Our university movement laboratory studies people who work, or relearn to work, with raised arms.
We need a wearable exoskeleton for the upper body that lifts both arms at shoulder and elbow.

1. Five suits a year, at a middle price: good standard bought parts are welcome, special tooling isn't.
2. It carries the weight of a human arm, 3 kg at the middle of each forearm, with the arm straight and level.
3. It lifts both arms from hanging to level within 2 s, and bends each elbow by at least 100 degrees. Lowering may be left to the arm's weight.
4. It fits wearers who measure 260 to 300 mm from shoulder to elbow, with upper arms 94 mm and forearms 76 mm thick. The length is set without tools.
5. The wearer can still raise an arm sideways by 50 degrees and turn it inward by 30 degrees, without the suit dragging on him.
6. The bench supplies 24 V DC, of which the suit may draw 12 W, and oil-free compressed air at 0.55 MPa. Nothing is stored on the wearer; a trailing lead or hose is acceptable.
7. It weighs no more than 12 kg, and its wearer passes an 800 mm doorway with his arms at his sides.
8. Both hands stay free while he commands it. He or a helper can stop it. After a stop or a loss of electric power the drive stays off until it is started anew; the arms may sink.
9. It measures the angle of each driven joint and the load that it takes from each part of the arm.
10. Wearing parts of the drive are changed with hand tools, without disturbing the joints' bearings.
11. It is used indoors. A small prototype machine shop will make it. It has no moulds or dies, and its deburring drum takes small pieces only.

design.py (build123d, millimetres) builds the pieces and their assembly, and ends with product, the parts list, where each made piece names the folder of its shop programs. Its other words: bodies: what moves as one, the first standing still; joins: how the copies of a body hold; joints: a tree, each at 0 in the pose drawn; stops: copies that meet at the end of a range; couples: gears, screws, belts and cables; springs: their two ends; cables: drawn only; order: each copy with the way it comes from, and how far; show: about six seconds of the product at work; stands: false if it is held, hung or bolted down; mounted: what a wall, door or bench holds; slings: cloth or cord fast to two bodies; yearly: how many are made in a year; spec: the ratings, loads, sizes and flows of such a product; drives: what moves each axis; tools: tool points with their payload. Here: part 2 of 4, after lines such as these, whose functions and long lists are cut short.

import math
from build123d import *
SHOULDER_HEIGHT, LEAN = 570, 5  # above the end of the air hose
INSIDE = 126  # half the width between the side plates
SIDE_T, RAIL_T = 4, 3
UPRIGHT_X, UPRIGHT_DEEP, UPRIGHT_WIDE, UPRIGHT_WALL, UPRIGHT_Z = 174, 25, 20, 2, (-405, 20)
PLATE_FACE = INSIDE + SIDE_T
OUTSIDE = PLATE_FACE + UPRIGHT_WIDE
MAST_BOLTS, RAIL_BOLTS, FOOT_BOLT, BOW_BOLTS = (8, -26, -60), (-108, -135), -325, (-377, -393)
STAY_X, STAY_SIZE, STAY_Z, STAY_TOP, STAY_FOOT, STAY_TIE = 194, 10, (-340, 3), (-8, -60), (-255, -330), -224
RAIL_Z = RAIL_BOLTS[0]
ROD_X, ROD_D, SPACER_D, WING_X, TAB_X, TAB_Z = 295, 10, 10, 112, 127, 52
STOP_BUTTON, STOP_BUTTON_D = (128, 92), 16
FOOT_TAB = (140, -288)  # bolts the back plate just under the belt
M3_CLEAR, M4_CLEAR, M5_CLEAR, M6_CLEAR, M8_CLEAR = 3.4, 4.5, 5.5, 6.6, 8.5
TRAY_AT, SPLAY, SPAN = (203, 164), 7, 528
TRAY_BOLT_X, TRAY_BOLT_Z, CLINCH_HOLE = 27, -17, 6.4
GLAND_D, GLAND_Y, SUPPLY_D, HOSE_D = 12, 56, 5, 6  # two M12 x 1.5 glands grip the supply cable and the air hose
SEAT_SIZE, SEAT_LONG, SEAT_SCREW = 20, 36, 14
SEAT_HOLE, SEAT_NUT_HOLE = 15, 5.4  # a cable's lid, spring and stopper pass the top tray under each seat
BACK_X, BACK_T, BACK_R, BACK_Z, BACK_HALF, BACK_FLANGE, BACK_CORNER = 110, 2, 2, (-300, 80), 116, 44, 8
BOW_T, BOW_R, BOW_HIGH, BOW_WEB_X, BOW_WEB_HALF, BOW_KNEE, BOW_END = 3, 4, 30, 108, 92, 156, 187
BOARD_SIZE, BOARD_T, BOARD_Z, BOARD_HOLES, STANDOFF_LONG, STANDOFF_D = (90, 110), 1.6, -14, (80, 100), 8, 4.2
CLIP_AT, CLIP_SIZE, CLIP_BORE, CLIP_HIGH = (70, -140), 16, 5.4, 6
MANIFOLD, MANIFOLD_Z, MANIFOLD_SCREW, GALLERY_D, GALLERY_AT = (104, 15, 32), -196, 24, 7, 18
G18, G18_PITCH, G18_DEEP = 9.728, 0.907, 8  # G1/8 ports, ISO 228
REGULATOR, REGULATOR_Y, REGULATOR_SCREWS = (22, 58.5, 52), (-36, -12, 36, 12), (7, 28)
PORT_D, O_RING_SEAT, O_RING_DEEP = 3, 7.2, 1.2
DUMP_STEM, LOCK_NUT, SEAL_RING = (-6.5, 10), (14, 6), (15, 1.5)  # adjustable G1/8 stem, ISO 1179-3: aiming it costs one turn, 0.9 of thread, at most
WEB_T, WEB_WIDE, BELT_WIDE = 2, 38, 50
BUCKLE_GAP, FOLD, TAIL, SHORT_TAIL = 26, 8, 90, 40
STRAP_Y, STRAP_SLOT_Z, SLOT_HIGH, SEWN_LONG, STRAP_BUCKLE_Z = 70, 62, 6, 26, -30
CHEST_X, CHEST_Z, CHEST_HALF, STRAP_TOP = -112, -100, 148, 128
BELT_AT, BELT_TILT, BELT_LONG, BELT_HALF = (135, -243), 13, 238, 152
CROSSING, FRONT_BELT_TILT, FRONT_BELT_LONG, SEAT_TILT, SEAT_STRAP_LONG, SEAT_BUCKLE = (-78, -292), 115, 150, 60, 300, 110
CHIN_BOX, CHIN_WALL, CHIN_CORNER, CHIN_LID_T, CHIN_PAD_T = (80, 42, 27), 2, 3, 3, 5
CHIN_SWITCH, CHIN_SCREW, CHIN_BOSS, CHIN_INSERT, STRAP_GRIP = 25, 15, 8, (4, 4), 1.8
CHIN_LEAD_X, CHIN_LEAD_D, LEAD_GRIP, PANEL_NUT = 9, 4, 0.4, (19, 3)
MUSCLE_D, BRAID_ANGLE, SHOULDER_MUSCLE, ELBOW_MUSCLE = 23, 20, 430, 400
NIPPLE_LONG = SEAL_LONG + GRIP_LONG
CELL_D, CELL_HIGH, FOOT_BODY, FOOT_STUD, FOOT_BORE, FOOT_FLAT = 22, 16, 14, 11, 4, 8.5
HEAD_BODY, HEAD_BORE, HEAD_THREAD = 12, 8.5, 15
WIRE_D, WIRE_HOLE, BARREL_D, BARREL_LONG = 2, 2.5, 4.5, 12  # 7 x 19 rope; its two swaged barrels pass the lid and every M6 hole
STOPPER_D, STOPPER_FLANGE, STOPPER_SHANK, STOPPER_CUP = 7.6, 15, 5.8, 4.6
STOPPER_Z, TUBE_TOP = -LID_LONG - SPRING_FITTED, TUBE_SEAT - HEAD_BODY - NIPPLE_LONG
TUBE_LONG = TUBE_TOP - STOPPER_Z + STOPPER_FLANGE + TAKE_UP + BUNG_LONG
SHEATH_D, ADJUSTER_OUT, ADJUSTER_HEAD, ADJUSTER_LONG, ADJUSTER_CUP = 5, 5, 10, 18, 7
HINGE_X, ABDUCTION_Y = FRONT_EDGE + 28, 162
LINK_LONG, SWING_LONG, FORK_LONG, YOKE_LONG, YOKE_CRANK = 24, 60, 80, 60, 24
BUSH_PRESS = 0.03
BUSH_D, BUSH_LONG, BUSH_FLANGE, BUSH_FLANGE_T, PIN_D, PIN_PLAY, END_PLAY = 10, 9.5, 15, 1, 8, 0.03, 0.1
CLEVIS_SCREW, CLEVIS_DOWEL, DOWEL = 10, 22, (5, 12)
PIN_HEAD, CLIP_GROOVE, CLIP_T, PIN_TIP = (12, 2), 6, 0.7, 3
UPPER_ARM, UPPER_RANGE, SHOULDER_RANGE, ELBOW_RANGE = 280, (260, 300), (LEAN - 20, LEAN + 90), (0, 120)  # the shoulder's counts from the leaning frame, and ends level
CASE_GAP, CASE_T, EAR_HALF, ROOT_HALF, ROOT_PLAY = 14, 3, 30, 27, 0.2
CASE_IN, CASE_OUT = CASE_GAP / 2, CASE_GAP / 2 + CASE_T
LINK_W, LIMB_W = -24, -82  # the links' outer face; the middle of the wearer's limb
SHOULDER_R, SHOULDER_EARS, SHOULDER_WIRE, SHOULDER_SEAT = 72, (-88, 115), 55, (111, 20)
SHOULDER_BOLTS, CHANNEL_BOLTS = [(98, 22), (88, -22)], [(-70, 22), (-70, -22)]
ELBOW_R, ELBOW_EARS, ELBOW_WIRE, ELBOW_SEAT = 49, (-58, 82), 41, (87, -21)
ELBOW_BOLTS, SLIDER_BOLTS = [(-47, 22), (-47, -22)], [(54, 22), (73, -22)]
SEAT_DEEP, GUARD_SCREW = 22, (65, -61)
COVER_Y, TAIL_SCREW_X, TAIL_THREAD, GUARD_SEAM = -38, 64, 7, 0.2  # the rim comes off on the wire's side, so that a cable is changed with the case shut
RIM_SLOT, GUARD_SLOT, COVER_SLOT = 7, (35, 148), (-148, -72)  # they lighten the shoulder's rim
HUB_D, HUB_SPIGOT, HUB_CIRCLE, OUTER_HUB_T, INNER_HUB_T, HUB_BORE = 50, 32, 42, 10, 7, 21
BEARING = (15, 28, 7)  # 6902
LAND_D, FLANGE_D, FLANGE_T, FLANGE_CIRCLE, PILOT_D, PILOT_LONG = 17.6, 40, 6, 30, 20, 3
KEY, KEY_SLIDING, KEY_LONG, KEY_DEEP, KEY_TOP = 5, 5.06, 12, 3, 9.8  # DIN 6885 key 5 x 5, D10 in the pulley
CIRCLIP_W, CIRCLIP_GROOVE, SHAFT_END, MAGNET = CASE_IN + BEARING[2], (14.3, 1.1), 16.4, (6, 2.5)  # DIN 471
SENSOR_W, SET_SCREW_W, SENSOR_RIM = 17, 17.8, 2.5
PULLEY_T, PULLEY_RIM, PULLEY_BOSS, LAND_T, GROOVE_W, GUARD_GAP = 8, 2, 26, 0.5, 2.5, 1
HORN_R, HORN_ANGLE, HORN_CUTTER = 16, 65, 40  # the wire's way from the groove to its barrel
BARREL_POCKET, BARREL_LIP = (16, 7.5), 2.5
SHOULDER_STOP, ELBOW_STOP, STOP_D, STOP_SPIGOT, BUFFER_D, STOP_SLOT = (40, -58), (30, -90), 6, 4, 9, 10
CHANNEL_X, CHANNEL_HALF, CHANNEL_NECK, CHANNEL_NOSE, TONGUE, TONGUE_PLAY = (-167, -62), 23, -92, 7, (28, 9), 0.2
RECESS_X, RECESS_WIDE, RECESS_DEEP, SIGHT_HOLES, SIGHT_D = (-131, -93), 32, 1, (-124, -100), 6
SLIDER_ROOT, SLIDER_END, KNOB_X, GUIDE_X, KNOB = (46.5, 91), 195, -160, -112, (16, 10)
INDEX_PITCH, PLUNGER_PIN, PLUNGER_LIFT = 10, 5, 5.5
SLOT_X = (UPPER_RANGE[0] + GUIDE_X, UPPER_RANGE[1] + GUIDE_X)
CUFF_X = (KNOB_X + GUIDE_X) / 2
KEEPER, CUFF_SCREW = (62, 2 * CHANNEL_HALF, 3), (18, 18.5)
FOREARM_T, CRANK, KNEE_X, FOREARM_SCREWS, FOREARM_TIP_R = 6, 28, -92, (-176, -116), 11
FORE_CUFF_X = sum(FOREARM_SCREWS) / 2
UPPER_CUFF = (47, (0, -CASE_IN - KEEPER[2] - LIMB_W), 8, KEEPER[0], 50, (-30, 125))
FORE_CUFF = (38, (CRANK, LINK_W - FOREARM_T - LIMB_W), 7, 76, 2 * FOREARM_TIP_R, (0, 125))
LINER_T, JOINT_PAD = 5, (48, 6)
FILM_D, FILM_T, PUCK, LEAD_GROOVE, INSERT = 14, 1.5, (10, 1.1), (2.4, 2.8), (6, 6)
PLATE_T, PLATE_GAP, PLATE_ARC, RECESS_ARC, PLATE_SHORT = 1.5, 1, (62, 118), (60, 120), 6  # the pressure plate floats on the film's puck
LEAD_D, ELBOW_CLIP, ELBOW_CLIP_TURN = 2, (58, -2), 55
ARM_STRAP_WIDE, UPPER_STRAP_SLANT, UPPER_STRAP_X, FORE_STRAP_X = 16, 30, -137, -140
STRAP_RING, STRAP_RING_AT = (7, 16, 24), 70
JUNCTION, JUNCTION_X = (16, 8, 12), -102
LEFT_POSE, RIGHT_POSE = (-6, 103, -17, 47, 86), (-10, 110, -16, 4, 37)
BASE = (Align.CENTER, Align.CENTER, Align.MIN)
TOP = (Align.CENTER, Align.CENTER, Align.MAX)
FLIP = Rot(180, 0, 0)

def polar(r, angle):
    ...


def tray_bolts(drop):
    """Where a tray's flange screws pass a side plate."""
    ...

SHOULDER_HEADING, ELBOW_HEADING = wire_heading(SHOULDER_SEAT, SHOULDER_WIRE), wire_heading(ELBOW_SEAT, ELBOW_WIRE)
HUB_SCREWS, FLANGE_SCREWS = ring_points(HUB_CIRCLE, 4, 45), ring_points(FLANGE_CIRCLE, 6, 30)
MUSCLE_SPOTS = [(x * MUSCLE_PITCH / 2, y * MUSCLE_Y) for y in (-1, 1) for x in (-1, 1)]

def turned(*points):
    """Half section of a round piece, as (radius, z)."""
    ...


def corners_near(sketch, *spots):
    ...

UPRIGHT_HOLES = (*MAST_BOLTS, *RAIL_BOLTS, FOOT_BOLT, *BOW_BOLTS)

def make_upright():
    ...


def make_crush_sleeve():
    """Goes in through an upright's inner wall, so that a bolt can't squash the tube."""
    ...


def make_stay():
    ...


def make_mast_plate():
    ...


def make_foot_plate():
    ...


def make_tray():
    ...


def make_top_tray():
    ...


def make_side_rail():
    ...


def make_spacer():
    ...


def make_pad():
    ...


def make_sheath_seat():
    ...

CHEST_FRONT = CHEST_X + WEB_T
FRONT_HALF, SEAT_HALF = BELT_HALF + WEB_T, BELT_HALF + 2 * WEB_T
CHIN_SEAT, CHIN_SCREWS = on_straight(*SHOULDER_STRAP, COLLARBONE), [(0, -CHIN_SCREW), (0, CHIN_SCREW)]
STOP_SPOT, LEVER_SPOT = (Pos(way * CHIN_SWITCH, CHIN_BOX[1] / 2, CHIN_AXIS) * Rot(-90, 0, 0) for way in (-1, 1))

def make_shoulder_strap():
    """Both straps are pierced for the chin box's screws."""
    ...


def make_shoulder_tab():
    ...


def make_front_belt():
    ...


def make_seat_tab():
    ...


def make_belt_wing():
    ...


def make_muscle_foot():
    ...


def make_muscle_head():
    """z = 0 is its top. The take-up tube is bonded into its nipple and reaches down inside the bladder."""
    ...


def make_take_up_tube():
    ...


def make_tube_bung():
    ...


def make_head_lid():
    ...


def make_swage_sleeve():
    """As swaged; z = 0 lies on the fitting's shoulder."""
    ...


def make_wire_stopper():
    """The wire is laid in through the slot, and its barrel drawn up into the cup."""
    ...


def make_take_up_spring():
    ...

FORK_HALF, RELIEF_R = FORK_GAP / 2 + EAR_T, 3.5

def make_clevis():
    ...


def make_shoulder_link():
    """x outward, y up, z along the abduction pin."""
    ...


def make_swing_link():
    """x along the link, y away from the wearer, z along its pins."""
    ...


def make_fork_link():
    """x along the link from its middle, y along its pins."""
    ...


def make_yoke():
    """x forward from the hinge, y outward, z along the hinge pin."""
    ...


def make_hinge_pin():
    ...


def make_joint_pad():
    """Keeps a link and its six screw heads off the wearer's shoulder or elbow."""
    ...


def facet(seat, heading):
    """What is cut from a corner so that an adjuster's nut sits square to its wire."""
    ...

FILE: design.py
def wire_way(seat, heading, long, wide=7):
    with BuildSketch() as way:
        with Locations(Location(Vector(seat) + heading * (SEAT_DEEP + long / 2), math.degrees(math.atan2(heading.Y, heading.X)))):
            SlotOverall(long, wide)
    return way.sketch


def case_outline(radius, ears, cut=None):
    with BuildSketch() as shape:
        Circle(radius)
        with Locations((sum(ears) / 2, 0)):
            Rectangle(ears[1] - ears[0], 2 * EAR_HALF)
        necks = [(x * math.sqrt(radius**2 - EAR_HALF**2), y * EAR_HALF) for x in (-1, 1) for y in (-1, 1)]
        fillet(corners_near(shape, *necks), 12)
        if cut:
            add(cut, mode=Mode.SUBTRACT)
            fillet(corners_near(shape, (ears[1], -EAR_HALF)), 8)
        fillet(corners_near(shape, (ears[0], EAR_HALF), (ears[0], -EAR_HALF)), 2 if cut else 5)
    return shape.sketch


def shoulder_outline():
    return case_outline(SHOULDER_R, SHOULDER_EARS, facet(SHOULDER_SEAT, SHOULDER_HEADING))


def elbow_outline():
    return case_outline(ELBOW_R, ELBOW_EARS)


def case_plate(outline, bolts, stop):
    with BuildPart() as plate:
        extrude(outline, amount=CASE_T / 2, both=True)
        Hole(HUB_SPIGOT / 2)
        with Locations(*HUB_SCREWS):
            Hole(M4_CLEAR / 2)
        with Locations(*bolts):
            Hole(M5_CLEAR / 2)
        with Locations(polar(*stop)):
            Hole(STOP_SPIGOT / 2)
    return plate.part


def make_shoulder_plate():
    with BuildPart() as plate:
        add(case_plate(shoulder_outline(), SHOULDER_BOLTS + CHANNEL_BOLTS, SHOULDER_STOP))
        with Locations(polar(*GUARD_SCREW)):
            Hole(M3_CLEAR / 2)
    return plate.part


def make_elbow_plate():
    return case_plate(elbow_outline(), ELBOW_BOLTS + SLIDER_BOLTS, ELBOW_STOP)


def guard_outline(outline, wire, way, end, play):
    """The rim between a case's plates: close round the pulley, and open where the arm link comes in."""
    with BuildSketch() as shape:
        add(outline)
        Circle(wire + PULLEY_RIM + GUARD_GAP, mode=Mode.SUBTRACT)
        Rectangle(2 * SHOULDER_R, 2 * (ROOT_HALF + play), align=(Align.MIN if way > 0 else Align.MAX, Align.CENTER), mode=Mode.SUBTRACT)
        with Locations((end - way * 3, 0)):
            Rectangle(10, 3 * EAR_HALF, align=(Align.MIN if way > 0 else Align.MAX, Align.CENTER), mode=Mode.SUBTRACT)
    return shape.sketch


def cover_zone():
    far = 2 * SHOULDER_R
    with BuildSketch() as zone:
        Polygon((0, 0), (-far, 0), (-far, -far), (far, -far), (far, COVER_Y), (0, COVER_Y), align=None)
    return zone.sketch


def shoulder_rim():
    return guard_outline(shoulder_outline(), SHOULDER_WIRE, -1, SHOULDER_EARS[0], ROOT_PLAY)


def rim_slot(start, end):
    with BuildSketch() as slot:
        with BuildLine(mode=Mode.PRIVATE) as arc:
            CenterArc((0, 0), GUARD_SCREW[0], start, end - start)
        SlotArc(arc.edge(), RIM_SLOT)
    return slot.sketch


def shoulder_guard_outline():
    with BuildSketch() as shape:
        add(shoulder_rim())
        add(cover_zone(), mode=Mode.SUBTRACT)
        add(wire_way(SHOULDER_SEAT, SHOULDER_HEADING, 72, 12), mode=Mode.SUBTRACT)  # lets the barrel pass the pulley's rim
    return shape.sketch


def shoulder_cover_outline():
    with BuildSketch() as shape:
        add(shoulder_rim())
        add(cover_zone(), mode=Mode.INTERSECT)
    return shape.sketch


def elbow_guard_outline():
    with BuildSketch() as shape:
        add(guard_outline(elbow_outline(), ELBOW_WIRE, 1, ELBOW_EARS[1] - 2, 0))
        with Locations((0, GUARD_SEAM / 2)):
            Rectangle(4 * ELBOW_R, 2 * ELBOW_R, align=(Align.CENTER, Align.MAX), mode=Mode.SUBTRACT)
    return shape.sketch


def make_shoulder_guard():
    with BuildPart() as guard:
        extrude(shoulder_guard_outline(), amount=CASE_IN, both=True)
        extrude(rim_slot(*GUARD_SLOT), amount=CASE_IN, both=True, mode=Mode.SUBTRACT)
        with Locations(*SHOULDER_BOLTS):
            Hole(M5_CLEAR / 2)
        with Locations(Plane(SHOULDER_SEAT, z_dir=-SHOULDER_HEADING)):
            Hole(6 / 2, SEAT_DEEP + 3)
    return guard.part


def make_shoulder_cover():
    """The rear of the rim. It sits on the guard and the arm channel, and slides out aft once its two screws are out."""
    with BuildPart() as cover:
        extrude(shoulder_cover_outline(), amount=CASE_IN, both=True)
        extrude(rim_slot(*COVER_SLOT), amount=CASE_IN, both=True, mode=Mode.SUBTRACT)
        with Locations(polar(*GUARD_SCREW)):
            Hole(3 / 2)
    return cover.part


def make_elbow_guard():
    """Half of the rim. It slides out from between the plates once its case bolt and the screw in its tail are out."""
    with BuildPart() as guard:
        extrude(elbow_guard_outline(), amount=CASE_IN, both=True)
        with Locations(ELBOW_BOLTS[0]):
            Hole(M5_CLEAR / 2)
        with Locations(Plane.XZ), Locations((TAIL_SCREW_X, 0)):
            Hole(M3_CLEAR / 2)
    return guard.part


SPIGOT_D, LEAD = HUB_SPIGOT - 0.03, 0.5
# The 6902's seats are H7, with retaining compound. The outer one is deeper, so that the plates' tolerance can't pinch the pair.
BEARING_SEAT, INNER_SEAT_DEEP, OUTER_SEAT_DEEP = BEARING[1] + 0.02, BEARING[2], BEARING[2] + 0.3


def hub(thick, deep):
    """z = 0 is the plate's inner face."""
    seat, top = BEARING_SEAT / 2, CASE_T + thick
    with BuildPart() as boss:
        revolve(turned((seat + LEAD, 0), (SPIGOT_D / 2 - LEAD, 0), (SPIGOT_D / 2, LEAD), (SPIGOT_D / 2, CASE_T), (HUB_D / 2, CASE_T), (HUB_D / 2, top - 1), (HUB_D / 2 - 1, top),
                       (HUB_BORE / 2 + LEAD, top), (HUB_BORE / 2, top - LEAD), (HUB_BORE / 2, deep), (seat, deep), (seat, LEAD)), Axis.Z)
        with Locations(*HUB_SCREWS):
            Hole(4 / 2)
    return boss.part


SET_SCREW_LEAD = 6


def make_outer_hub():
    with BuildPart() as boss:
        add(hub(OUTER_HUB_T, OUTER_SEAT_DEEP))
        with Locations(Plane((-HUB_D / 2, 0, SET_SCREW_W - CASE_IN), z_dir=(-1, 0, 0))):
            CounterBoreHole(3 / 2, 3.1 / 2, SET_SCREW_LEAD, HUB_D / 2)
    return boss.part


def make_inner_hub():
    return hub(INNER_HUB_T, INNER_SEAT_DEEP)


PILOT_FIT = PILOT_D - 0.03


def keyway():
    with BuildSketch() as slot:
        SlotOverall(KEY_LONG, KEY)
    return slot.sketch


def make_joint_shaft():
    """z is w: pilot and flange for the link, then the journal for both bearings and the pulley. It is not magnetic, for the sensor's sake."""
    r, pilot, flange, groove = BEARING[0] / 2, LINK_W - PILOT_LONG, LINK_W + FLANGE_T, CIRCLIP_W + CIRCLIP_GROOVE[1]
    with BuildPart() as shaft:
        revolve(turned((0, pilot), (PILOT_FIT / 2 - LEAD, pilot), (PILOT_FIT / 2, pilot + LEAD), (PILOT_FIT / 2, LINK_W), (FLANGE_D / 2, LINK_W), (FLANGE_D / 2, flange), (LAND_D / 2, flange),
                       (LAND_D / 2, -CIRCLIP_W), (r, -CIRCLIP_W), (r, CIRCLIP_W), (CIRCLIP_GROOVE[0] / 2, CIRCLIP_W), (CIRCLIP_GROOVE[0] / 2, groove), (r, groove),
                       (r, SHAFT_END - LEAD), (r - LEAD, SHAFT_END), (0, SHAFT_END)), Axis.Z)
        with Locations((0, 0, SHAFT_END)):
            Hole((MAGNET[0] + 0.1) / 2, MAGNET[1])
        with Locations(*FLANGE_SCREWS):
            Hole(4 / 2)
        with BuildSketch(Plane((r - KEY_DEEP, 0, 0), x_dir=(0, 0, 1), z_dir=(1, 0, 0))):
            add(keyway())
        extrude(amount=KEY, mode=Mode.SUBTRACT)
    return shaft.part


PULLEY_BORE = BEARING[0] + 0.03
# wire radius, stop pin, where the pin travels in the pulley, where the horn leaves the groove and which way round, lightening holes (radius, angle, diameter)
SHOULDER_PULLEY = (SHOULDER_WIRE, SHOULDER_STOP, [-angle for angle in SHOULDER_RANGE[::-1]], (-158 - LEAN, -1), [(34, angle - LEAN, 28) for angle in (0, 57, 114)])  # all but the keyway is turned by the frame's lean
ELBOW_PULLEY = (ELBOW_WIRE, ELBOW_STOP, ELBOW_RANGE, (195, 1), [(26, angle, 17) for angle in (72, 116, 160)])


def on_horn(wire, horn, angle, radius=HORN_R):
    """The horn is an arc, tangent to the groove, that leads the wire in to its barrel."""
    return polar(wire - HORN_R, horn[0]) + polar(radius, horn[0] + horn[1] * angle)


def barrel_seat(wire, horn):
    """Where the barrel butts, x along it."""
    return Location(on_horn(wire, horn, HORN_ANGLE), horn[0] + horn[1] * (HORN_ANGLE + 90))


def stop_window(stop, travel):
    with BuildSketch() as window:
        with BuildLine(mode=Mode.PRIVATE) as arc:
            CenterArc((0, 0), stop[0], stop[1] + travel[0], travel[1] - travel[0])
        SlotArc(arc.edge(), STOP_SLOT)
    return window.sketch


def barrel_pocket(wire, horn):
    """Open through the rim: the barrel drops in, and the take-up spring draws it under the lip."""
    (long, wide), out = BARREL_POCKET, -horn[1]
    corners = [(0, -wide / 2), (long, -wide / 2), (long, 1.5 * HORN_R), (BARREL_LIP, 1.5 * HORN_R), (BARREL_LIP, wide / 2), (0, wide / 2)]
    with BuildSketch() as pocket:
        Polygon(*[(x, out * y) for x, y in corners[::out]], align=None)
        fillet(corners_near(pocket, (0, -wide / 2), (0, wide / 2), (long, -out * wide / 2)), 1.5)
    return barrel_seat(wire, horn) * pocket.sketch


def horn_path(wire, horn):
    """Start, middle and end of the arc that the slotting cutter's axis follows."""
    return [on_horn(wire, horn, angle, HORN_R + (HORN_CUTTER - WIRE_D) / 2) for angle in (3, HORN_ANGLE / 2, HORN_ANGLE)]


def horn_slot(wire, horn):
    """The groove runs on down the horn. Both faces of the pulley are alike, so the wire is laid in from the rim on either arm."""
    with BuildSketch() as slot:
        with BuildLine(mode=Mode.PRIVATE) as arc:
            ThreePointArc(*horn_path(wire, horn))
        SlotArc(arc.edge(), HORN_CUTTER)
    return slot.sketch


def pulley(wire, stop, travel, horn, holes):
    half = [(PULLEY_BORE / 2, CASE_IN - 0.3), (PULLEY_BORE / 2 + 0.3, CASE_IN), (LAND_D / 2, CASE_IN), (LAND_D / 2, CASE_IN - LAND_T), (PULLEY_BOSS / 2, CASE_IN - LAND_T), (PULLEY_BOSS / 2, PULLEY_T / 2),
            (wire + PULLEY_RIM, PULLEY_T / 2), (wire + PULLEY_RIM, GROOVE_W / 2), (wire - WIRE_D / 2, GROOVE_W / 2)]
    with BuildPart() as wheel:
        revolve(turned(*half, *[(r, -z) for r, z in half[::-1]]), Axis.Z)
        with BuildSketch():
            add(stop_window(stop, travel))
            add(barrel_pocket(wire, horn))
            for radius, angle, d in holes:
                with Locations(polar(radius, angle)):
                    Circle(d / 2)
            Rectangle(KEY_TOP, KEY_SLIDING, align=(Align.MIN, Align.CENTER))
        extrude(amount=CASE_IN, both=True, mode=Mode.SUBTRACT)
        extrude(horn_slot(wire, horn), amount=GROOVE_W / 2, both=True, mode=Mode.SUBTRACT)
    return wheel.part


def make_shoulder_pulley():
    return pulley(*SHOULDER_PULLEY)


def make_elbow_pulley():
    return pulley(*ELBOW_PULLEY)


STOP_FIT, STOP_END = STOP_SPIGOT - 0.04, CASE_OUT - 0.2


def make_stop_pin():
    with BuildPart() as pin:
        Cylinder(STOP_FIT / 2, 2 * STOP_END)
        chamfer(pin.edges().filter_by(GeomType.CIRCLE), 0.4)
        Cylinder(STOP_D / 2, CASE_GAP)
    return pin.part


def channel_outline():
    tip, root = CHANNEL_X
    half = [(root, ROOT_HALF), (SHOULDER_EARS[0] + 2, ROOT_HALF), (CHANNEL_NECK, CHANNEL_HALF), (tip + CHANNEL_NOSE, CHANNEL_HALF), (tip, CHANNEL_HALF - CHANNEL_NOSE)]
    with BuildSketch() as shape:
        Polygon(*half, *[(x, -y) for x, y in half[::-1]], align=None)
        fillet(corners_near(shape, (CHANNEL_NECK, CHANNEL_HALF), (CHANNEL_NECK, -CHANNEL_HALF)), 6)
        fillet(corners_near(shape, (root, ROOT_HALF), (root, -ROOT_HALF)), 2)
    return shape.sketch


CUFF_SPOTS = [(x * CUFF_SCREW[0], y * CUFF_SCREW[1]) for x in (-1, 1) for y in (-1, 1)]
CUFF_THREAD = 9


def channel_recess():
    with BuildSketch() as recess:
        with Locations((sum(RECESS_X) / 2, 0)):
            RectangleRounded(RECESS_X[1] - RECESS_X[0], RECESS_WIDE, 6)
    return recess.sketch


def make_arm_channel():
    with BuildPart() as channel:
        extrude(channel_outline(), amount=CASE_IN, both=True)
        with Locations((sum(CHANNEL_X) / 2, 0, -CASE_IN)):
            Box(CHANNEL_X[1] - CHANNEL_X[0], *TONGUE, align=BASE, mode=Mode.SUBTRACT)
        extrude(Pos(0, 0, CASE_IN) * channel_recess(), amount=-RECESS_DEEP, mode=Mode.SUBTRACT)
        with Locations(*CHANNEL_BOLTS):
            Hole(M5_CLEAR / 2)
        with Locations(*[(x, 0) for x in SIGHT_HOLES]):
            Hole(SIGHT_D / 2)
        with Locations((KNOB_X, 0)):
            Hole(8 / 2)
        with Locations((GUIDE_X, 0)):
            Hole(5 / 2)
        with Locations(Pos(CUFF_X, 0, -CASE_IN) * FLIP), Locations(*CUFF_SPOTS):
            Hole(4 / 2, CUFF_THREAD)
            Hole(3.3 / 2, CUFF_THREAD + 2)
    return channel.part


SLIDER_SLOT, INDEX_HOLE, TONGUE_T = 5.3, PLUNGER_PIN + 0.1, TONGUE[1] - TONGUE_PLAY
INDEX_SPOTS = [(length + KNOB_X, 0) for length in range(UPPER_RANGE[0], UPPER_RANGE[1] + 1, INDEX_PITCH)]


def slider_outline():
    (low, high), half = SLIDER_ROOT, (TONGUE[0] - TONGUE_PLAY) / 2
    with BuildSketch() as shape:
        Polygon((low, -ROOT_HALF), (high, -ROOT_HALF), (high, ROOT_HALF), (low, ROOT_HALF), align=None)
        fillet(corners_near(shape, (low, -ROOT_HALF), (low, ROOT_HALF), (high, ROOT_HALF)), 2)
        add(facet(ELBOW_SEAT, ELBOW_HEADING), mode=Mode.SUBTRACT)
        Polygon((high, -half), (SLIDER_END - 1, -half), (SLIDER_END, 1 - half), (SLIDER_END, half - 1), (SLIDER_END - 1, half), (high, half), align=None)
        add(wire_way(ELBOW_SEAT, ELBOW_HEADING, 48), mode=Mode.SUBTRACT)
    return shape.sketch


def slider_slot():
    with BuildSketch() as slot:
        with Locations((sum(SLOT_X) / 2, 0)):
            SlotOverall(SLOT_X[1] - SLOT_X[0] + 5, SLIDER_SLOT)
    return slot.sketch


def make_left_arm_slider():
    with BuildPart() as slider:
        extrude(slider_outline(), amount=CASE_IN, both=True)
        with Locations((SLIDER_ROOT[1], 0, TONGUE_T - CASE_IN)):
            Box(SLIDER_END, 2 * ROOT_HALF, CASE_GAP, align=(Align.MIN, Align.CENTER, Align.MIN), mode=Mode.SUBTRACT)
        extrude(slider_slot(), amount=CASE_IN, both=True, mode=Mode.SUBTRACT)
        with Locations(*INDEX_SPOTS):
            Hole(INDEX_HOLE / 2)
        with Locations(*SLIDER_BOLTS):
            Hole(M5_CLEAR / 2)
        with Locations(Plane(ELBOW_SEAT, z_dir=-ELBOW_HEADING)):
            Hole(6 / 2, SEAT_DEEP + 3)
        with Locations(*[Plane((TAIL_SCREW_X, way * ROOT_HALF, 0), z_dir=(0, way, 0)) for way in (1, -1)]):
            Hole(3 / 2, TAIL_THREAD)
            Hole(2.5 / 2, TAIL_THREAD + 2)
    return slider.part


def make_right_arm_slider():
    with BuildPart() as slider:
        add(make_left_arm_slider())
        mirror(about=Plane.XY, mode=Mode.REPLACE)
    return slider.part


def make_keeper_plate():
    """Closes the channel over the slider's tongue."""
    with BuildPart() as plate:
        with BuildSketch():
            RectangleRounded(*KEEPER[:2], CHANNEL_NOSE)
        extrude(amount=KEEPER[2])
        with Locations(*CUFF_SPOTS):
            Hole(M4_CLEAR / 2)
    return plate.part


FOREARM_CORNERS = [(0, -22), (-84, -50), (FOREARM_SCREWS[1], -CRANK - FOREARM_TIP_R), (FOREARM_SCREWS[0], -CRANK - FOREARM_TIP_R), (FOREARM_SCREWS[0], FOREARM_TIP_R - CRANK), (KNEE_X - 12, FOREARM_TIP_R - CRANK), (-50, 6), (0, 22)]
FOREARM_SLOT = ((-40, -13), (-78, -28), 11)
FOREARM_EDGE, FOREARM_BAR, FOREARM_TIES = Vector(1, 0).get_angle(Vector(FOREARM_CORNERS[6]) - Vector(FOREARM_CORNERS[5])), 16, (-30, -6)  # the bar over the slot carries the film's lead


def make_forearm_link():
    with BuildPart() as link:
        with BuildSketch() as shape:
            Polygon(*FOREARM_CORNERS, align=None)
            fillet(corners_near(shape, *[FOREARM_CORNERS[k] for k in (1, 2, 5, 6)]), 25)
            Circle(FOREARM_CORNERS[-1][1] + 2)
            with Locations((FOREARM_SCREWS[0], -CRANK)):
                Circle(FOREARM_TIP_R)
            SlotCenterPoint((Vector(FOREARM_SLOT[0]) + Vector(FOREARM_SLOT[1])) / 2, FOREARM_SLOT[1], FOREARM_SLOT[2], mode=Mode.SUBTRACT)
        extrude(amount=FOREARM_T / 2, both=True)
        Hole(PILOT_D / 2)
        with Locations(*FLANGE_SCREWS):
            Hole(M4_CLEAR / 2)
        with Locations(*[(x, -CRANK) for x in FOREARM_SCREWS]):
            Hole(M5_CLEAR / 2)
    return link.part


def curl(middle, radius, reach):
    """An arc round a limb, its angles counted from the cuff's back toward the underside."""
    with BuildLine(mode=Mode.PRIVATE) as arc:
        CenterArc(middle, radius, -90 - reach[1], reach[1] - reach[0])
    return arc.edge()


def sector(limb, middle, thick, reach):
    """A curved strip just outside a cuff's liner."""
    with BuildSketch() as strip:
        trace(curl(middle, limb + LINER_T + thick / 2, reach), line_width=thick)
    return strip.sketch


def underside(limb, middle, *_):
    """Where the limb's weight and the lift meet in a cuff, between pressure plate and puck; z points the way of the lift."""
    return Plane((0, middle[0] - limb - LINER_T - PLATE_T, middle[1]), x_dir=(1, 0, 0), z_dir=(0, 1, 0)).location


def cuff(limb, middle, wall, long, back, reach):
    """A shell that curls under the limb: y forward, z from its flat back. The film sensor lies in its underside, in the pressure plate's recess, and its lead leaves by a groove at either end."""
    with BuildPart() as shell:
        with BuildSketch(Plane.YZ) as section:
            Rectangle(back, middle[1], align=(Align.CENTER, Align.MIN))
            with Locations(middle):
                Circle(limb + LINER_T + wall / 2, mode=Mode.SUBTRACT)
            SlotArc(curl(middle, limb + LINER_T + wall / 2, reach), wall)
            fillet(corners_near(section.sketch_local, (-back / 2, middle[1] - math.sqrt((limb + LINER_T + wall) ** 2 - (middle[0] + back / 2) ** 2))), 10)
            add(sector(limb - 1, middle, 1 + PLATE_T + PLATE_GAP, RECESS_ARC), mode=Mode.SUBTRACT)
        extrude(amount=long / 2, both=True)
        with Locations(underside(limb, middle)):
            Cylinder(FILM_D / 2 + 0.3, 2 * FILM_T, mode=Mode.SUBTRACT)
            with GridLocations(long + FILM_D, 0, 2, 1):
                Box(long, LEAD_GROOVE[0], 2 * LEAD_GROOVE[1], mode=Mode.SUBTRACT)
    return shell.part


CUFF_SINK, CUFF_WINDOW = 4, (22, 9)


def make_upper_cuff():
    with BuildPart() as shell:
        add(cuff(*UPPER_CUFF))
        with BuildSketch(Plane.YZ), Locations((0, 3)):
            RectangleRounded(*CUFF_WINDOW, 3, align=(Align.CENTER, Align.MIN))
        extrude(amount=KEEPER[0], both=True, mode=Mode.SUBTRACT)
        with Locations((0, 0, UPPER_CUFF[1][1])), Locations(*CUFF_SPOTS):
            CounterBoreHole(M4_CLEAR / 2, 8.2 / 2, UPPER_CUFF[1][1] - CUFF_SINK)
    return shell.part


def make_forearm_cuff():
    with BuildPart() as shell:
        add(cuff(*FORE_CUFF))
        with Locations(FLIP), Locations(*[(x - FORE_CUFF_X, 0) for x in FOREARM_SCREWS]):
            Hole(INSERT[0] / 2, INSERT[1] + 1)
    return shell.part


def liner(limb, middle, wall, long, back, reach):
    with BuildPart() as foam:
        with BuildSketch(Plane.YZ):
            trace(curl(middle, limb + LINER_T / 2, reach), line_width=LINER_T)
        extrude(amount=long / 2, both=True)
    return foam.part


def make_upper_liner():
    return liner(*UPPER_CUFF)


def make_forearm_liner():
    return liner(*FORE_CUFF)


def pressure_plate(limb, middle, wall, long, back, reach):
    """Glued between liner and puck, and clear of the shell all round: it brings two thirds of the limb's load to the film."""
    with BuildPart() as plate:
        extrude(Plane.YZ * sector(limb, middle, PLATE_T, PLATE_ARC), amount=(long - PLATE_SHORT) / 2, both=True)
    return plate.part


def make_upper_pressure_plate():
    return pressure_plate(*UPPER_CUFF)


def make_forearm_pressure_plate():
    return pressure_plate(*FORE_CUFF)


# ---- Bought parts
def tube(outside, inside, long):
    with BuildPart() as part:
        Cylinder(outside / 2, long, align=BASE)
        Hole(inside / 2)
    return part.part


def stack(*steps, bore=0):
    """Round steps (diameter, from z, to z)."""
    with BuildPart() as part:
        for d, low, high in steps:
            with Locations((0, 0, low)):
                Cylinder(d / 2, high - low, align=BASE)
        if bore:
            Hole(bore / 2)
    return part.part


def hexagon(flats):
    with BuildSketch() as shape:
        RegularPolygon(flats / 2, 6, major_radius=False)
    return shape.sketch


def button_screw(d, long):
    head, high, key = 1.9 * d, 0.55 * d, {3: 2, 4: 2.5, 5: 3}[d]
    with BuildPart() as screw:
        revolve(turned((0, -long), (0.38 * d, -long), (d / 2, 0.12 * d - long), (d / 2, 0), (head / 2, 0), (head / 2, 0.15 * high), (0.42 * head, 0.55 * high), (0.22 * head, high), (0, high)), Axis.Z)
        extrude(Pos(0, 0, high) * hexagon(key), amount=-0.6 * high, mode=Mode.SUBTRACT)
    return screw.part


def cap_screw(d, long):
    head, key = {3: (5.5, 2.5), 6: (10, 5)}[d]
    with BuildPart() as screw:
        add(stack((d, -long, 0), (head, 0, d)))
        extrude(Pos(0, 0, d) * hexagon(key), amount=-0.55 * d, mode=Mode.SUBTRACT)
    return screw.part


def nut(d, flats, high):
    with BuildPart() as part:
        extrude(hexagon(flats), amount=high)
        Hole(d / 2)
    return part.part


def clip(outside, groove, thick, mouth):
    with BuildPart() as part:
        add(tube(outside, groove, thick))
        Box(outside, mouth, thick, align=(Align.MIN, Align.CENTER, Align.MIN), mode=Mode.SUBTRACT)
    return part.part


def make_key():
    with BuildPart() as key:
        extrude(keyway(), amount=KEY)
    return key.part


def make_adjuster():
    """z = 0 is the face of its seat."""
    top = ADJUSTER_OUT + ADJUSTER_HEAD
    with BuildPart() as adjuster:
        add(stack((6, ADJUSTER_OUT - ADJUSTER_LONG, ADJUSTER_OUT), (9, ADJUSTER_OUT, top), bore=WIRE_HOLE))
        with Locations((0, 0, top)):
            Hole(SHEATH_D / 2 + 0.1, ADJUSTER_CUP)
    return adjuster.part


PLUNGER_THREAD, PLUNGER_COLLAR = CASE_GAP - TONGUE[1] - 0.2, 4


def make_plunger_body():
    with BuildPart() as body:
        extrude(hexagon(10), amount=PLUNGER_COLLAR)
        Cylinder(8 / 2, PLUNGER_THREAD, align=TOP)
        Hole(PLUNGER_PIN / 2 + 0.02)
    return body.part


def make_plunger_knob():
    with BuildPart() as knob:
        with Locations((0, 0, PLUNGER_COLLAR)):
            Cylinder(KNOB[0] / 2, KNOB[1], align=BASE)
        fillet(knob.edges().group_by(Axis.Z)[-1], 2.5)
        with PolarLocations(KNOB[0] / 2 + 0.7, 10):
            Hole(1.5)
        add(stack((PLUNGER_PIN, -PLUNGER_THREAD - PLUNGER_LIFT + 0.3, PLUNGER_COLLAR)))
    return knob.part


def make_dowel():
    with BuildPart() as dowel:
        Cylinder(DOWEL[0] / 2, DOWEL[1], align=BASE)
        chamfer(dowel.edges().filter_by(GeomType.CIRCLE), 0.5)
    return dowel.part


def make_load_cell():
    with BuildPart() as cell:
        add(stack((8, -12, 0), (CELL_D, 0, CELL_HIGH)))
        with Locations((0, 0, CELL_HIGH)):
            Hole(8 / 2, FOOT_STUD + 2)
    return cell.part


FITTING_LONG = 16


def make_air_fitting():
    with BuildPart() as fitting:
        extrude(hexagon(8), amount=6)
        add(stack((5, -3.5, 0), (7.8, 6, FITTING_LONG)))
        with Locations((0, 0, FITTING_LONG)):
            CounterBoreHole(2.5 / 2, 4.05 / 2, 10)
    return fitting.part


OUTLET_Y, PLUG_Z, VALVE_GAP = 14, 40, 2


def make_regulator():
    """Stands on the manifold: inlet in its sole, push-in outlet aft, plug on top."""
    wide, high, deep = REGULATOR
    with BuildPart() as valve:
        with Locations((0, high / 2, VALVE_GAP)):
            Box(wide, high, deep, align=BASE)
        chamfer(valve.edges().filter_by(Axis.Y), 1.5)
        with Locations((0, OUTLET_Y, VALVE_GAP + deep)):
            Cylinder(5, 4, align=BASE)
        with Locations(Plane((0, high, PLUG_Z), z_dir=(0, 1, 0))):
            Cylinder(4.5, 10, align=BASE)
        with Locations((0, OUTLET_Y, VALVE_GAP + deep + 4)):
            CounterBoreHole(PORT_D / 2, 4.05 / 2, 10, deep + VALVE_GAP + 4 - GALLERY_AT)
        with Locations(Plane((0, 0, GALLERY_AT), z_dir=(0, -1, 0))):
            Hole(PORT_D / 2, OUTLET_Y + 1.5)
        with Locations(*[Plane((0, 0, z), z_dir=(0, -1, 0)) for z in REGULATOR_SCREWS]):
            Hole(3 / 2, 7)
    return valve.part


DUMP_BODY, DUMP_COIL, DUMP_MOUTH, DUMP_EXHAUST = 20, 22, 24, 18
DUMP_INLET, DUMP_LONG = DUMP_STEM[1] + DUMP_BODY / 2, DUMP_STEM[1] + DUMP_BODY + DUMP_COIL


def make_dump_valve():
    """Screwed into the manifold along -z, turned until its inlet (+x) points aft, and locked and sealed there by its nut. It exhausts upward (-y), clear of the belt."""
    with BuildPart() as valve:
        add(stack((G18, *DUMP_STEM), (DUMP_COIL, DUMP_LONG - DUMP_COIL, DUMP_LONG)))
        with Locations((0, 0, DUMP_INLET)):
            Box(DUMP_BODY, DUMP_BODY, DUMP_BODY)
        with Locations(Plane((0, 0, DUMP_INLET), z_dir=(1, 0, 0))):
            Cylinder(6, DUMP_MOUTH, align=BASE)
        with Locations(Plane((0, 0, DUMP_INLET), z_dir=(0, -1, 0))):
            Cylinder(4.5, DUMP_EXHAUST, align=BASE)
        with Locations(Plane((DUMP_MOUTH, 0, DUMP_INLET), z_dir=(1, 0, 0))):
            CounterBoreHole(2, 6.05 / 2, 12, DUMP_MOUTH + 2)
        with Locations(Plane((0, -DUMP_EXHAUST, DUMP_INLET), z_dir=(0, -1, 0))):
            Hole(4.05 / 2, 10)
        with Locations(Pos(0, 0, DUMP_STEM[0]) * FLIP):
            Hole(2, DUMP_INLET - DUMP_STEM[0])
    return valve.part


def make_valve_lock_nut():
    """The O-ring and its retaining ring are drawn as one with the nut"""
    with BuildPart() as lock_nut:
        Cylinder(SEAL_RING[0] / 2, SEAL_RING[1], align=BASE)
        extrude(Pos(0, 0, SEAL_RING[1]) * hexagon(LOCK_NUT[0]), amount=LOCK_NUT[1])
        Hole(G18 / 2)
    return lock_nut.part


def make_relief_valve():
    with BuildPart() as valve:
        extrude(hexagon(14), amount=8)
        add(stack((G18, -6.5, 0), (12, 8, 26), (7, 26, 30)))
    return valve.part


STOP_BUTTON_DEEP = 30


def make_stop_button():
    with BuildPart() as button:
        add(stack((STOP_BUTTON_D, -STOP_BUTTON_DEEP, 0), (19, 0, 3), (12, 3, 8), (24, 8, 16)))
        fillet(button.edges().group_by(Axis.Z)[-1], 4)
    return button.part


LEVER_DEEP, START_DEEP = 28, 20


def make_command_lever():
    with BuildPart() as lever:
        add(stack((STOP_BUTTON_D, -LEVER_DEEP, 0), (19, 0, 3), (5, 3, 20)))
        with Locations((0, 0, 24)):
            Sphere(7)
    return lever.part


def make_start_button():
    return stack((STOP_BUTTON_D, -START_DEEP, 0), (19, 0, 2), (12, 2, 3))


def make_gland(gripped):
    with BuildPart() as gland:
        extrude(hexagon(15), amount=3.5)
        add(stack((GLAND_D, -8, 5.5), (16.7, 5.5, 22)))
        chamfer(gland.edges().group_by(Axis.Z)[-1], 2)
        Hole(gripped / 2)
    return gland.part


def make_cable_clip():
    with BuildPart() as holder:
        Box(CLIP_SIZE, CLIP_SIZE, 1.5, align=BASE)
        with BuildSketch(Plane.XZ), Locations((0, CLIP_HIGH)):
            Rectangle(CLIP_BORE + 3, CLIP_HIGH, align=(Align.CENTER, Align.MAX))
            Circle(CLIP_BORE / 2 + 1.5)
            Circle(CLIP_BORE / 2, mode=Mode.SUBTRACT)
        extrude(amount=3, both=True)
    return holder.part


def make_buckle():
    """The webbing comes in along x at y = 0, its width along z, and turns round a bar at each end. The two halves are drawn latched, as one"""
    with BuildPart() as buckle:
        with BuildSketch(), Locations((0, FOLD / 2)):
            SlotOverall(BUCKLE_GAP + 3 * FOLD, FOLD + 2)
        extrude(amount=WEB_WIDE / 2 + 3.5, both=True)
        with Locations((0, FOLD / 2)):
            with GridLocations(BUCKLE_GAP + 2 * FOLD, 0, 2, 1):
                Box(2 * FOLD + 6, 2 * FOLD, WEB_WIDE + 1, mode=Mode.SUBTRACT)
            with GridLocations(BUCKLE_GAP + FOLD, 0, 2, 1):
                Cylinder((FOLD - WEB_T) / 2, WEB_WIDE + 1)
            Box(BUCKLE_GAP - 14, 2 * FOLD, WEB_WIDE - 10, mode=Mode.SUBTRACT)
    return buckle.part


def make_box(*size):
    with BuildPart() as box:
        Box(*size)
        chamfer(box.edges().filter_by(Axis.X), 1)
    return box.part


def arm_strap(half, deep, cuff_sizes, slant=0, ring=False):
    """A loop over a link's outer face (y = 0), round the limb and under the cuff; x runs forward. Its ends overlap, drawn as one layer"""
    limb, middle, wall, _, _, reach = cuff_sizes

    def spread(size):
        return size / math.cos(math.radians(slant)) + ARM_STRAP_WIDE / 2 * math.tan(math.radians(slant)) + 0.2

    x, y, shell = middle[0], -deep - middle[1], limb + LINER_T + wall
    with BuildPart() as strap:
        with BuildSketch():
            with BuildLine(mode=Mode.PRIVATE) as over:
                Line((-spread(half), 0), (spread(half), 0))
                CenterArc((x + spread(limb) - limb, y), limb, -180, 270)
                CenterArc((x + shell - spread(shell), y), shell, 90, reach[1] + 6)
                CenterArc((x + spread(0), y), shell + 0.2, 90 + reach[0] - 8, 16)
            inside = make_hull(over.edges())
            offset(amount=WEB_T)
            add(inside, mode=Mode.SUBTRACT)
        extrude(amount=ARM_STRAP_WIDE / 2, both=True)
        if ring:
            with Locations(Pos(x, y) * Rot(0, 0, 90 + STRAP_RING_AT) * Pos(shell + WEB_T / 2 + STRAP_RING[0] / 2, 0)):
                add(make_box(*STRAP_RING))
    return strap.part


def make_upper_strap():
    return arm_strap(CHANNEL_HALF + 1, CASE_GAP + KEEPER[2], UPPER_CUFF, UPPER_STRAP_SLANT)

def make_forearm_strap():
    return arm_strap(FOREARM_TIP_R, FOREARM_T, FORE_CUFF, ring=True)


# ---- Where things stand
FRAME = Pos(0, 0, SHOULDER_HEIGHT) * Rot(0, -LEAN, 0)
SIDES = (-1, 1)
TOP_TRAY = FRAME * Pos(TRAY_AT[0], 0, TRAY_AT[1]) * Rot(0, -SPLAY, 0)
FOOT_TRAY = TOP_TRAY * Pos(0, 0, -SPAN)
BACK = FRAME * Plane.YZ.offset(BACK_X).location
BOARD = BACK * Pos(0, BOARD_Z, STANDOFF_LONG)
VALVES = BACK * Pos(0, MANIFOLD_Z, BACK_T)
DUMP, RELIEF = (VALVES * Plane((way * MANIFOLD[0] / 2, 0, GALLERY_AT), x_dir=(0, 0, 1), z_dir=(way, 0, 0)).location for way in (1, -1))
CLIPS = [BACK * Pos(side * CLIP_AT[0], CLIP_AT[1], BACK_T) for side in SIDES]
REGULATORS = [VALVES * Pos(y, MANIFOLD[1] / 2, 0) for y in REGULATOR_Y]
BELT = FRAME * Pos(BELT_AT[0], 0, BELT_AT[1]) * Rot(0, -BELT_TILT, 0)
FRONT, SEAT = (FRAME * Pos(CROSSING[0], 0, CROSSING[1]) * Rot(0, tilt, 0) for tilt in (FRONT_BELT_TILT, SEAT_TILT))
CHEST = FRAME * Pos(0, 0, CHEST_Z)
STRAPS = [FRAME * Pos(0, side * STRAP_Y, 0) * Rot(90, 0, 0) for side in SIDES]
CHIN = STRAPS[1] * CHIN_SEAT * Pos(0, 0, -STRAP_GRIP / 2)
CHIN_STOP, LEVER, START = [CHIN * spot for spot in (STOP_SPOT, LEVER_SPOT, Pos(0, 0, CHIN_BOX[2]))]
CHEST_BUCKLES = [*[place * Pos(CHEST_X, STRAP_BUCKLE_Z) * Rot(0, 0, 90) for place in STRAPS], CHEST * Pos(CHEST_FRONT, 0) * Rot(0, 0, 90)]
HIP_BUCKLES = [FRONT * Pos(FRONT_BELT_LONG, 0) * Rot(0, 0, -90), *[place * Pos(SEAT_BUCKLE, SEAT_HALF) for place in (SEAT * FLIP, SEAT)]]
GLANDS = GLAND, HOSE_GLAND = [FOOT_TRAY * Pos(0, side * GLAND_Y, 0) for side in SIDES]
PLUG = FRAME * Pos(250, -108, -492) * Rot(0, -70, 0)
COUPLING, COUPLING_LONG = Pos(212, -10, 0), 34


def flat(side, y):
    """For a flat piece drawn in the frame's side view."""
    return FRAME * Pos(0, side * y, 0) * Plane.XZ.location


def outward(side, spot, y):
    return flat(side, y) * Pos(*spot) * (FLIP if side > 0 else Pos())


def inward(side, spot, y):
    return outward(side, spot, y) * FLIP


class Arm:
    def __init__(self, name, side, swing, fold, rotation, flexion, bend):
        self.name, self.side, self.hinges, self.flexion, self.bend = name, side, (swing, fold, rotation), flexion, bend
        self.link = FRAME * Plane((HINGE_X, side * ABDUCTION_Y, 0), x_dir=(0, side, 0), z_dir=(side, 0, 0)).location
        self.swing = FRAME * Plane((HINGE_X, side * (ABDUCTION_Y + LINK_LONG), 0), x_dir=(0, side, 0), z_dir=(0, 0, -side)).location * Rot(0, 0, -swing)
        self.fork = self.swing * Pos(SWING_LONG, 0) * Rot(0, 0, -fold)
        self.yoke = self.fork * Pos(FORK_LONG, 0) * Rot(0, 0, -rotation)
        self.shoulder = self.yoke * Plane((YOKE_LONG, YOKE_CRANK - LINK_W, 0), x_dir=(0, 0, -side), z_dir=(0, -side, 0)).location
        self.upper = self.shoulder * Rot(0, 0, -flexion)
        self.elbow = self.at(self.upper, TONGUE_PLAY / 2, (-UPPER_ARM, 0))
        self.fore = self.elbow * Rot(0, 0, -bend)
        self.knuckles = [self.link, self.swing, self.fork, self.yoke]
        self.pins = [place * (FLIP if side > 0 else Pos()) * Pos(0, 0, FORK_HALF) for place in self.knuckles]  # heads forward and up
        self.upper_cuff = self.into(self.upper, -CASE_IN - KEEPER[2], (CUFF_X, 0)) * Rot(0, 0, 90 - 90 * side)
        self.fore_cuff = self.into(self.fore, LINK_W - FOREARM_T, (FORE_CUFF_X, -CRANK)) * Rot(0, 0, 90 - 90 * side)
        self.films = [self.upper_cuff * underside(*UPPER_CUFF), self.fore_cuff * underside(*FORE_CUFF)]
        self.plunger = self.out(self.upper, CASE_IN, (KNOB_X, 0))
        self.clip = self.into(self.elbow * Pos(*ELBOW_CLIP) * Rot(0, 0, ELBOW_CLIP_TURN), -CASE_OUT)

    def mirrored(self, points):
        return [Vector(x, self.side * y, z) for x, y, z in points]

    def at(self, frame, w, spot=(0, 0)):
        return frame * Pos(*spot) * Pos(0, 0, -self.side * w)

    def out(self, frame, w, spot=(0, 0)):
        return self.at(frame, w, spot) * (FLIP if self.side > 0 else Pos())

    def into(self, frame, w, spot=(0, 0)):
        return self.out(frame, w, spot) * FLIP

    def strap(self, frame, w, spot, slant=0):
        return self.at(frame, w, spot) * Rot(0, 0, slant) * Plane((0, 0, 0), x_dir=(0, 1, 0), z_dir=(-self.side, 0, 0)).location


class Drive:
    """One driven joint with its muscle. case: the upper arm's frame there; rotor: the frame of shaft and pulley."""

    def __init__(self, arm, kind, spot):
        shoulder = kind == "shoulder"
        self.arm, self.name, self.shoulder = arm, f"{arm.name} {kind}", shoulder
        self.case, self.rotor = (arm.upper, arm.shoulder) if shoulder else (arm.elbow, arm.fore)
        self.case_body, self.rotor_body = (f"{arm.name} {part}" for part in (("upper arm", "yoke") if shoulder else ("slider", "forearm")))
        self.wire, self.stop, _, self.horn, _ = SHOULDER_PULLEY if shoulder else ELBOW_PULLEY
        self.bolts = SHOULDER_BOLTS + CHANNEL_BOLTS if shoulder else ELBOW_BOLTS + SLIDER_BOLTS
        self.seat_spot, self.heading = (SHOULDER_SEAT, SHOULDER_HEADING) if shoulder else (ELBOW_SEAT, ELBOW_HEADING)
        self.range = [end - (arm.flexion if shoulder else arm.bend) for end in (SHOULDER_RANGE if shoulder else ELBOW_RANGE)]
        self.ratio = math.radians(self.wire)
        rest = SHOULDER_MUSCLE if shoulder else ELBOW_MUSCLE
        self.active = round(rest + self.range[0] * self.ratio)
        braid = math.radians(BRAID_ANGLE)
        self.diameter = round(MUSCLE_D * math.sin(math.acos(math.cos(braid) * self.active / rest)) / math.sin(braid))
        self.cell = FOOT_TRAY * Pos(*spot) * Rot(0, 0, -90 * arm.side)
        self.foot = self.cell * Pos(0, 0, CELL_HIGH)
        self.hose = self.foot * Pos(0, 0, FOOT_BODY)
        self.head = self.hose * Pos(0, 0, self.active + 2 * NIPPLE_LONG + HEAD_BODY)
        self.stopper, self.tube = self.head * Pos(0, 0, STOPPER_Z), self.head * Pos(0, 0, TUBE_TOP - TUBE_LONG)
        self.barrels = [self.stopper * Pos(0, 0, -STOPPER_FLANGE), self.rotor * barrel_seat(self.wire, self.horn) * Rot(0, 90, 0)]
        self.port = self.foot * Pos(FOOT_FLAT, 0, FOOT_BODY / 2) * Rot(0, 90, 0)
        self.seat = TOP_TRAY * Pos(*spot)
        self.adjusters = [self.seat * Pos(0, 0, SEAT_SIZE), self.case * Plane(self.seat_spot, x_dir=(0, 0, 1), z_dir=-self.heading).location]
        self.set_screw = arm.at(self.case, SET_SCREW_W, (-HUB_BORE / 2 - 8, 0)) * Rot(0, -90, 0)

    def both(self, w, spot=(0, 0)):
        """The outer and the inner side of the case, each facing away from the pulley."""
        return [self.arm.out(self.case, w, spot), self.arm.into(self.case, -w, spot)]


ARMS = LEFT, RIGHT = [Arm("left", -1, *LEFT_POSE), Arm("right", 1, *RIGHT_POSE)]
DRIVES = [Drive(arm, kind, spot) for (arm, kind), spot in zip([(arm, kind) for arm in ARMS for kind in ("shoulder", "elbow")], MUSCLE_SPOTS)]
CLIP_TURNS = (180, 180, 0, 180)  # each E-clip goes on from beside its fork's tip
FRAME_BOLTS = [((UPRIGHT_X, z), OUTSIDE, INSIDE) for z in (*MAST_BOLTS, FOOT_BOLT)] + [((UPRIGHT_X, z), OUTSIDE + RAIL_T, PLATE_FACE) for z in RAIL_BOLTS]
LONG_BOLTS = [((UPRIGHT_X, z), OUTSIDE + BOW_T, INSIDE) for z in BOW_BOLTS] + [((TAB_X, RAIL_Z), OUTSIDE + RAIL_T, INSIDE - BACK_T)]
SHORT_BOLTS = [(spot, PLATE_FACE, INSIDE - BACK_T) for spot in ((TAB_X, TAB_Z), FOOT_TAB)] + [((WING_X, RAIL_Z), OUTSIDE + RAIL_T + WEB_T + 1, OUTSIDE)]
TRAY_SPOTS = [(side, spot) for drop in (0, SPAN) for side in SIDES for spot in tray_bolts(drop)]

if __name__ == "__main__":
    upright, stay, mast_plate, foot_plate, side_rail, spacer, pad = make_upright(), make_stay(), make_mast_plate(), make_foot_plate(), make_side_rail(), make_spacer(), make_pad()
    crush_sleeve, shoulder_tab, seat_tab, cable_clip, joint_pad = make_crush_sleeve(), make_shoulder_tab(), make_seat_tab(), make_cable_clip(), make_joint_pad()
    shoulder_strap, front_belt, belt_wing, buckle, sheath_seat, regulator = make_shoulder_strap(), make_front_belt(), make_belt_wing(), make_buckle(), make_sheath_seat(), make_regulator()
    muscle_foot, muscle_head, head_lid, swage_sleeve, wire_stopper, spring = make_muscle_foot(), make_muscle_head(), make_head_lid(), make_swage_sleeve(), make_wire_stopper(), make_take_up_spring()
    take_up_tube, tube_bung, dowel, hinge_pin = make_take_up_tube(), make_tube_bung(), make_dowel(), make_hinge_pin()
    clevis, shoulder_link, swing_link, fork_link, yoke = make_clevis(), make_shoulder_link(), make_swing_link(), make_fork_link(), make_yoke()
    shoulder_plate, elbow_plate, shoulder_guard, elbow_guard = make_shoulder_plate(), make_elbow_plate(), make_shoulder_guard(), make_elbow_guard()
    outer_hub, inner_hub, joint_shaft, shoulder_pulley, elbow_pulley, stop_pin = make_outer_hub(), make_inner_hub(), make_joint_shaft(), make_shoulder_pulley(), make_elbow_pulley(), make_stop_pin()
    arm_channel, keeper_plate, forearm_link, plunger_body, plunger_knob = make_arm_channel(), make_keeper_plate(), make_forearm_link(), make_plunger_body(), make_plunger_knob()
    upper_cuff, forearm_cuff, upper_liner, forearm_liner, upper_strap, forearm_strap = make_upper_cuff(), make_forearm_cuff(), make_upper_liner(), make_forearm_liner(), make_upper_strap(), make_forearm_strap()
    shoulder_cover, upper_pressure_plate, forearm_pressure_plate = make_shoulder_cover(), make_upper_pressure_plate(), make_forearm_pressure_plate()
    load_cell, air_fitting, adjuster, key, junction = make_load_cell(), make_air_fitting(), make_adjuster(), make_key(), make_box(*JUNCTION)
    stop_button, panel_nut, chin_insert = make_stop_button(), nut(STOP_BUTTON_D, *PANEL_NUT), stack((CHIN_INSERT[0], -CHIN_INSERT[1], 0), bore=3)
    m3x10, m4x30, seat_nut = button_screw(3, 10), button_screw(4, 30), stack((SEAT_NUT_HOLE, -0.9, 0), (7.9, 0, 2), bore=4)
    m3x8, m4x8, m4x10, m4x12, m4x14 = (button_screw(*size) for size in ((3, 8), (4, 8), (4, 10), (4, 12), (4, 14)))
    m5x10, m5x12, m5x25, m5x30, m5x35 = (button_screw(5, long) for long in (10, 12, 25, 30, 35))
    m3x20, m6x16, set_screw = cap_screw(3, 20), cap_screw(6, 16), stack((3, -8, 0))
    m5_nut, m6_nut, m8_nut, washer, clinch_nut = nut(5, 8, 4.7), nut(6, 10, 3), nut(8, 13, 6.8), tube(10, 5.3, 1), stack((CLINCH_HOLE, -0.9, 0), (8.7, 0, 2), bore=5)
    standoff, insert, o_ring = tube(STANDOFF_D, 3, STANDOFF_LONG), stack((INSERT[0], -INSERT[1], 0), bore=5), Torus(2.75, 0.75)
    inner_ring, outer_ring = tube(19.2, BEARING[0], BEARING[2]), tube(BEARING[1], 19.7, BEARING[2])
    bush = stack((BUSH_D + BUSH_PRESS, BUSH_FLANGE_T - BUSH_LONG, 0), (BUSH_FLANGE, 0, BUSH_FLANGE_T), bore=PIN_D + 0.02)
    e_clip, circlip = clip(12, CLIP_GROOVE, CLIP_T, 5.3), clip(LAND_D, CIRCLIP_GROOVE[0], 1, 2)
    sensor = stack((HUB_BORE - 0.05, SENSOR_W, CASE_OUT + OUTER_HUB_T), (HUB_BORE + 2, CASE_OUT + OUTER_HUB_T, CASE_OUT + OUTER_HUB_T + SENSOR_RIM))
    magnet, film = stack((MAGNET[0], 0, MAGNET[1])), stack((FILM_D, -FILM_T, -PUCK[1]), (PUCK[0], -PUCK[1], 0))
    barrel, buffer = tube(BARREL_D, WIRE_D, BARREL_LONG), stack((BUFFER_D, 0.5 - CASE_IN, CASE_IN - 0.5), bore=STOP_D)
    assembly = Compound(children=[
        *[FRAME * Pos(UPRIGHT_X, s * (PLATE_FACE + UPRIGHT_WIDE / 2), 0) * Rot(0, 0, 90 - 90 * s) * upright for s in SIDES],  # Upright
        *[outward(s, (UPRIGHT_X, z), PLATE_FACE) * crush_sleeve for s in SIDES for z in UPRIGHT_HOLES],  # Crush sleeve
        *[FRAME * Pos(STAY_X, s * (PLATE_FACE + STAY_SIZE / 2), 0) * stay for s in SIDES],  # Stay
        *[flat(s, INSIDE + SIDE_T / 2) * mast_plate for s in SIDES],  # Mast plate
        *[flat(s, INSIDE + SIDE_T / 2) * foot_plate for s in SIDES],  # Foot plate
        FOOT_TRAY * make_tray(),  # Tray-1
        TOP_TRAY * make_top_tray(),  # Top tray-1
        *[flat(s, OUTSIDE + RAIL_T / 2) * side_rail for s in SIDES],  # Side rail
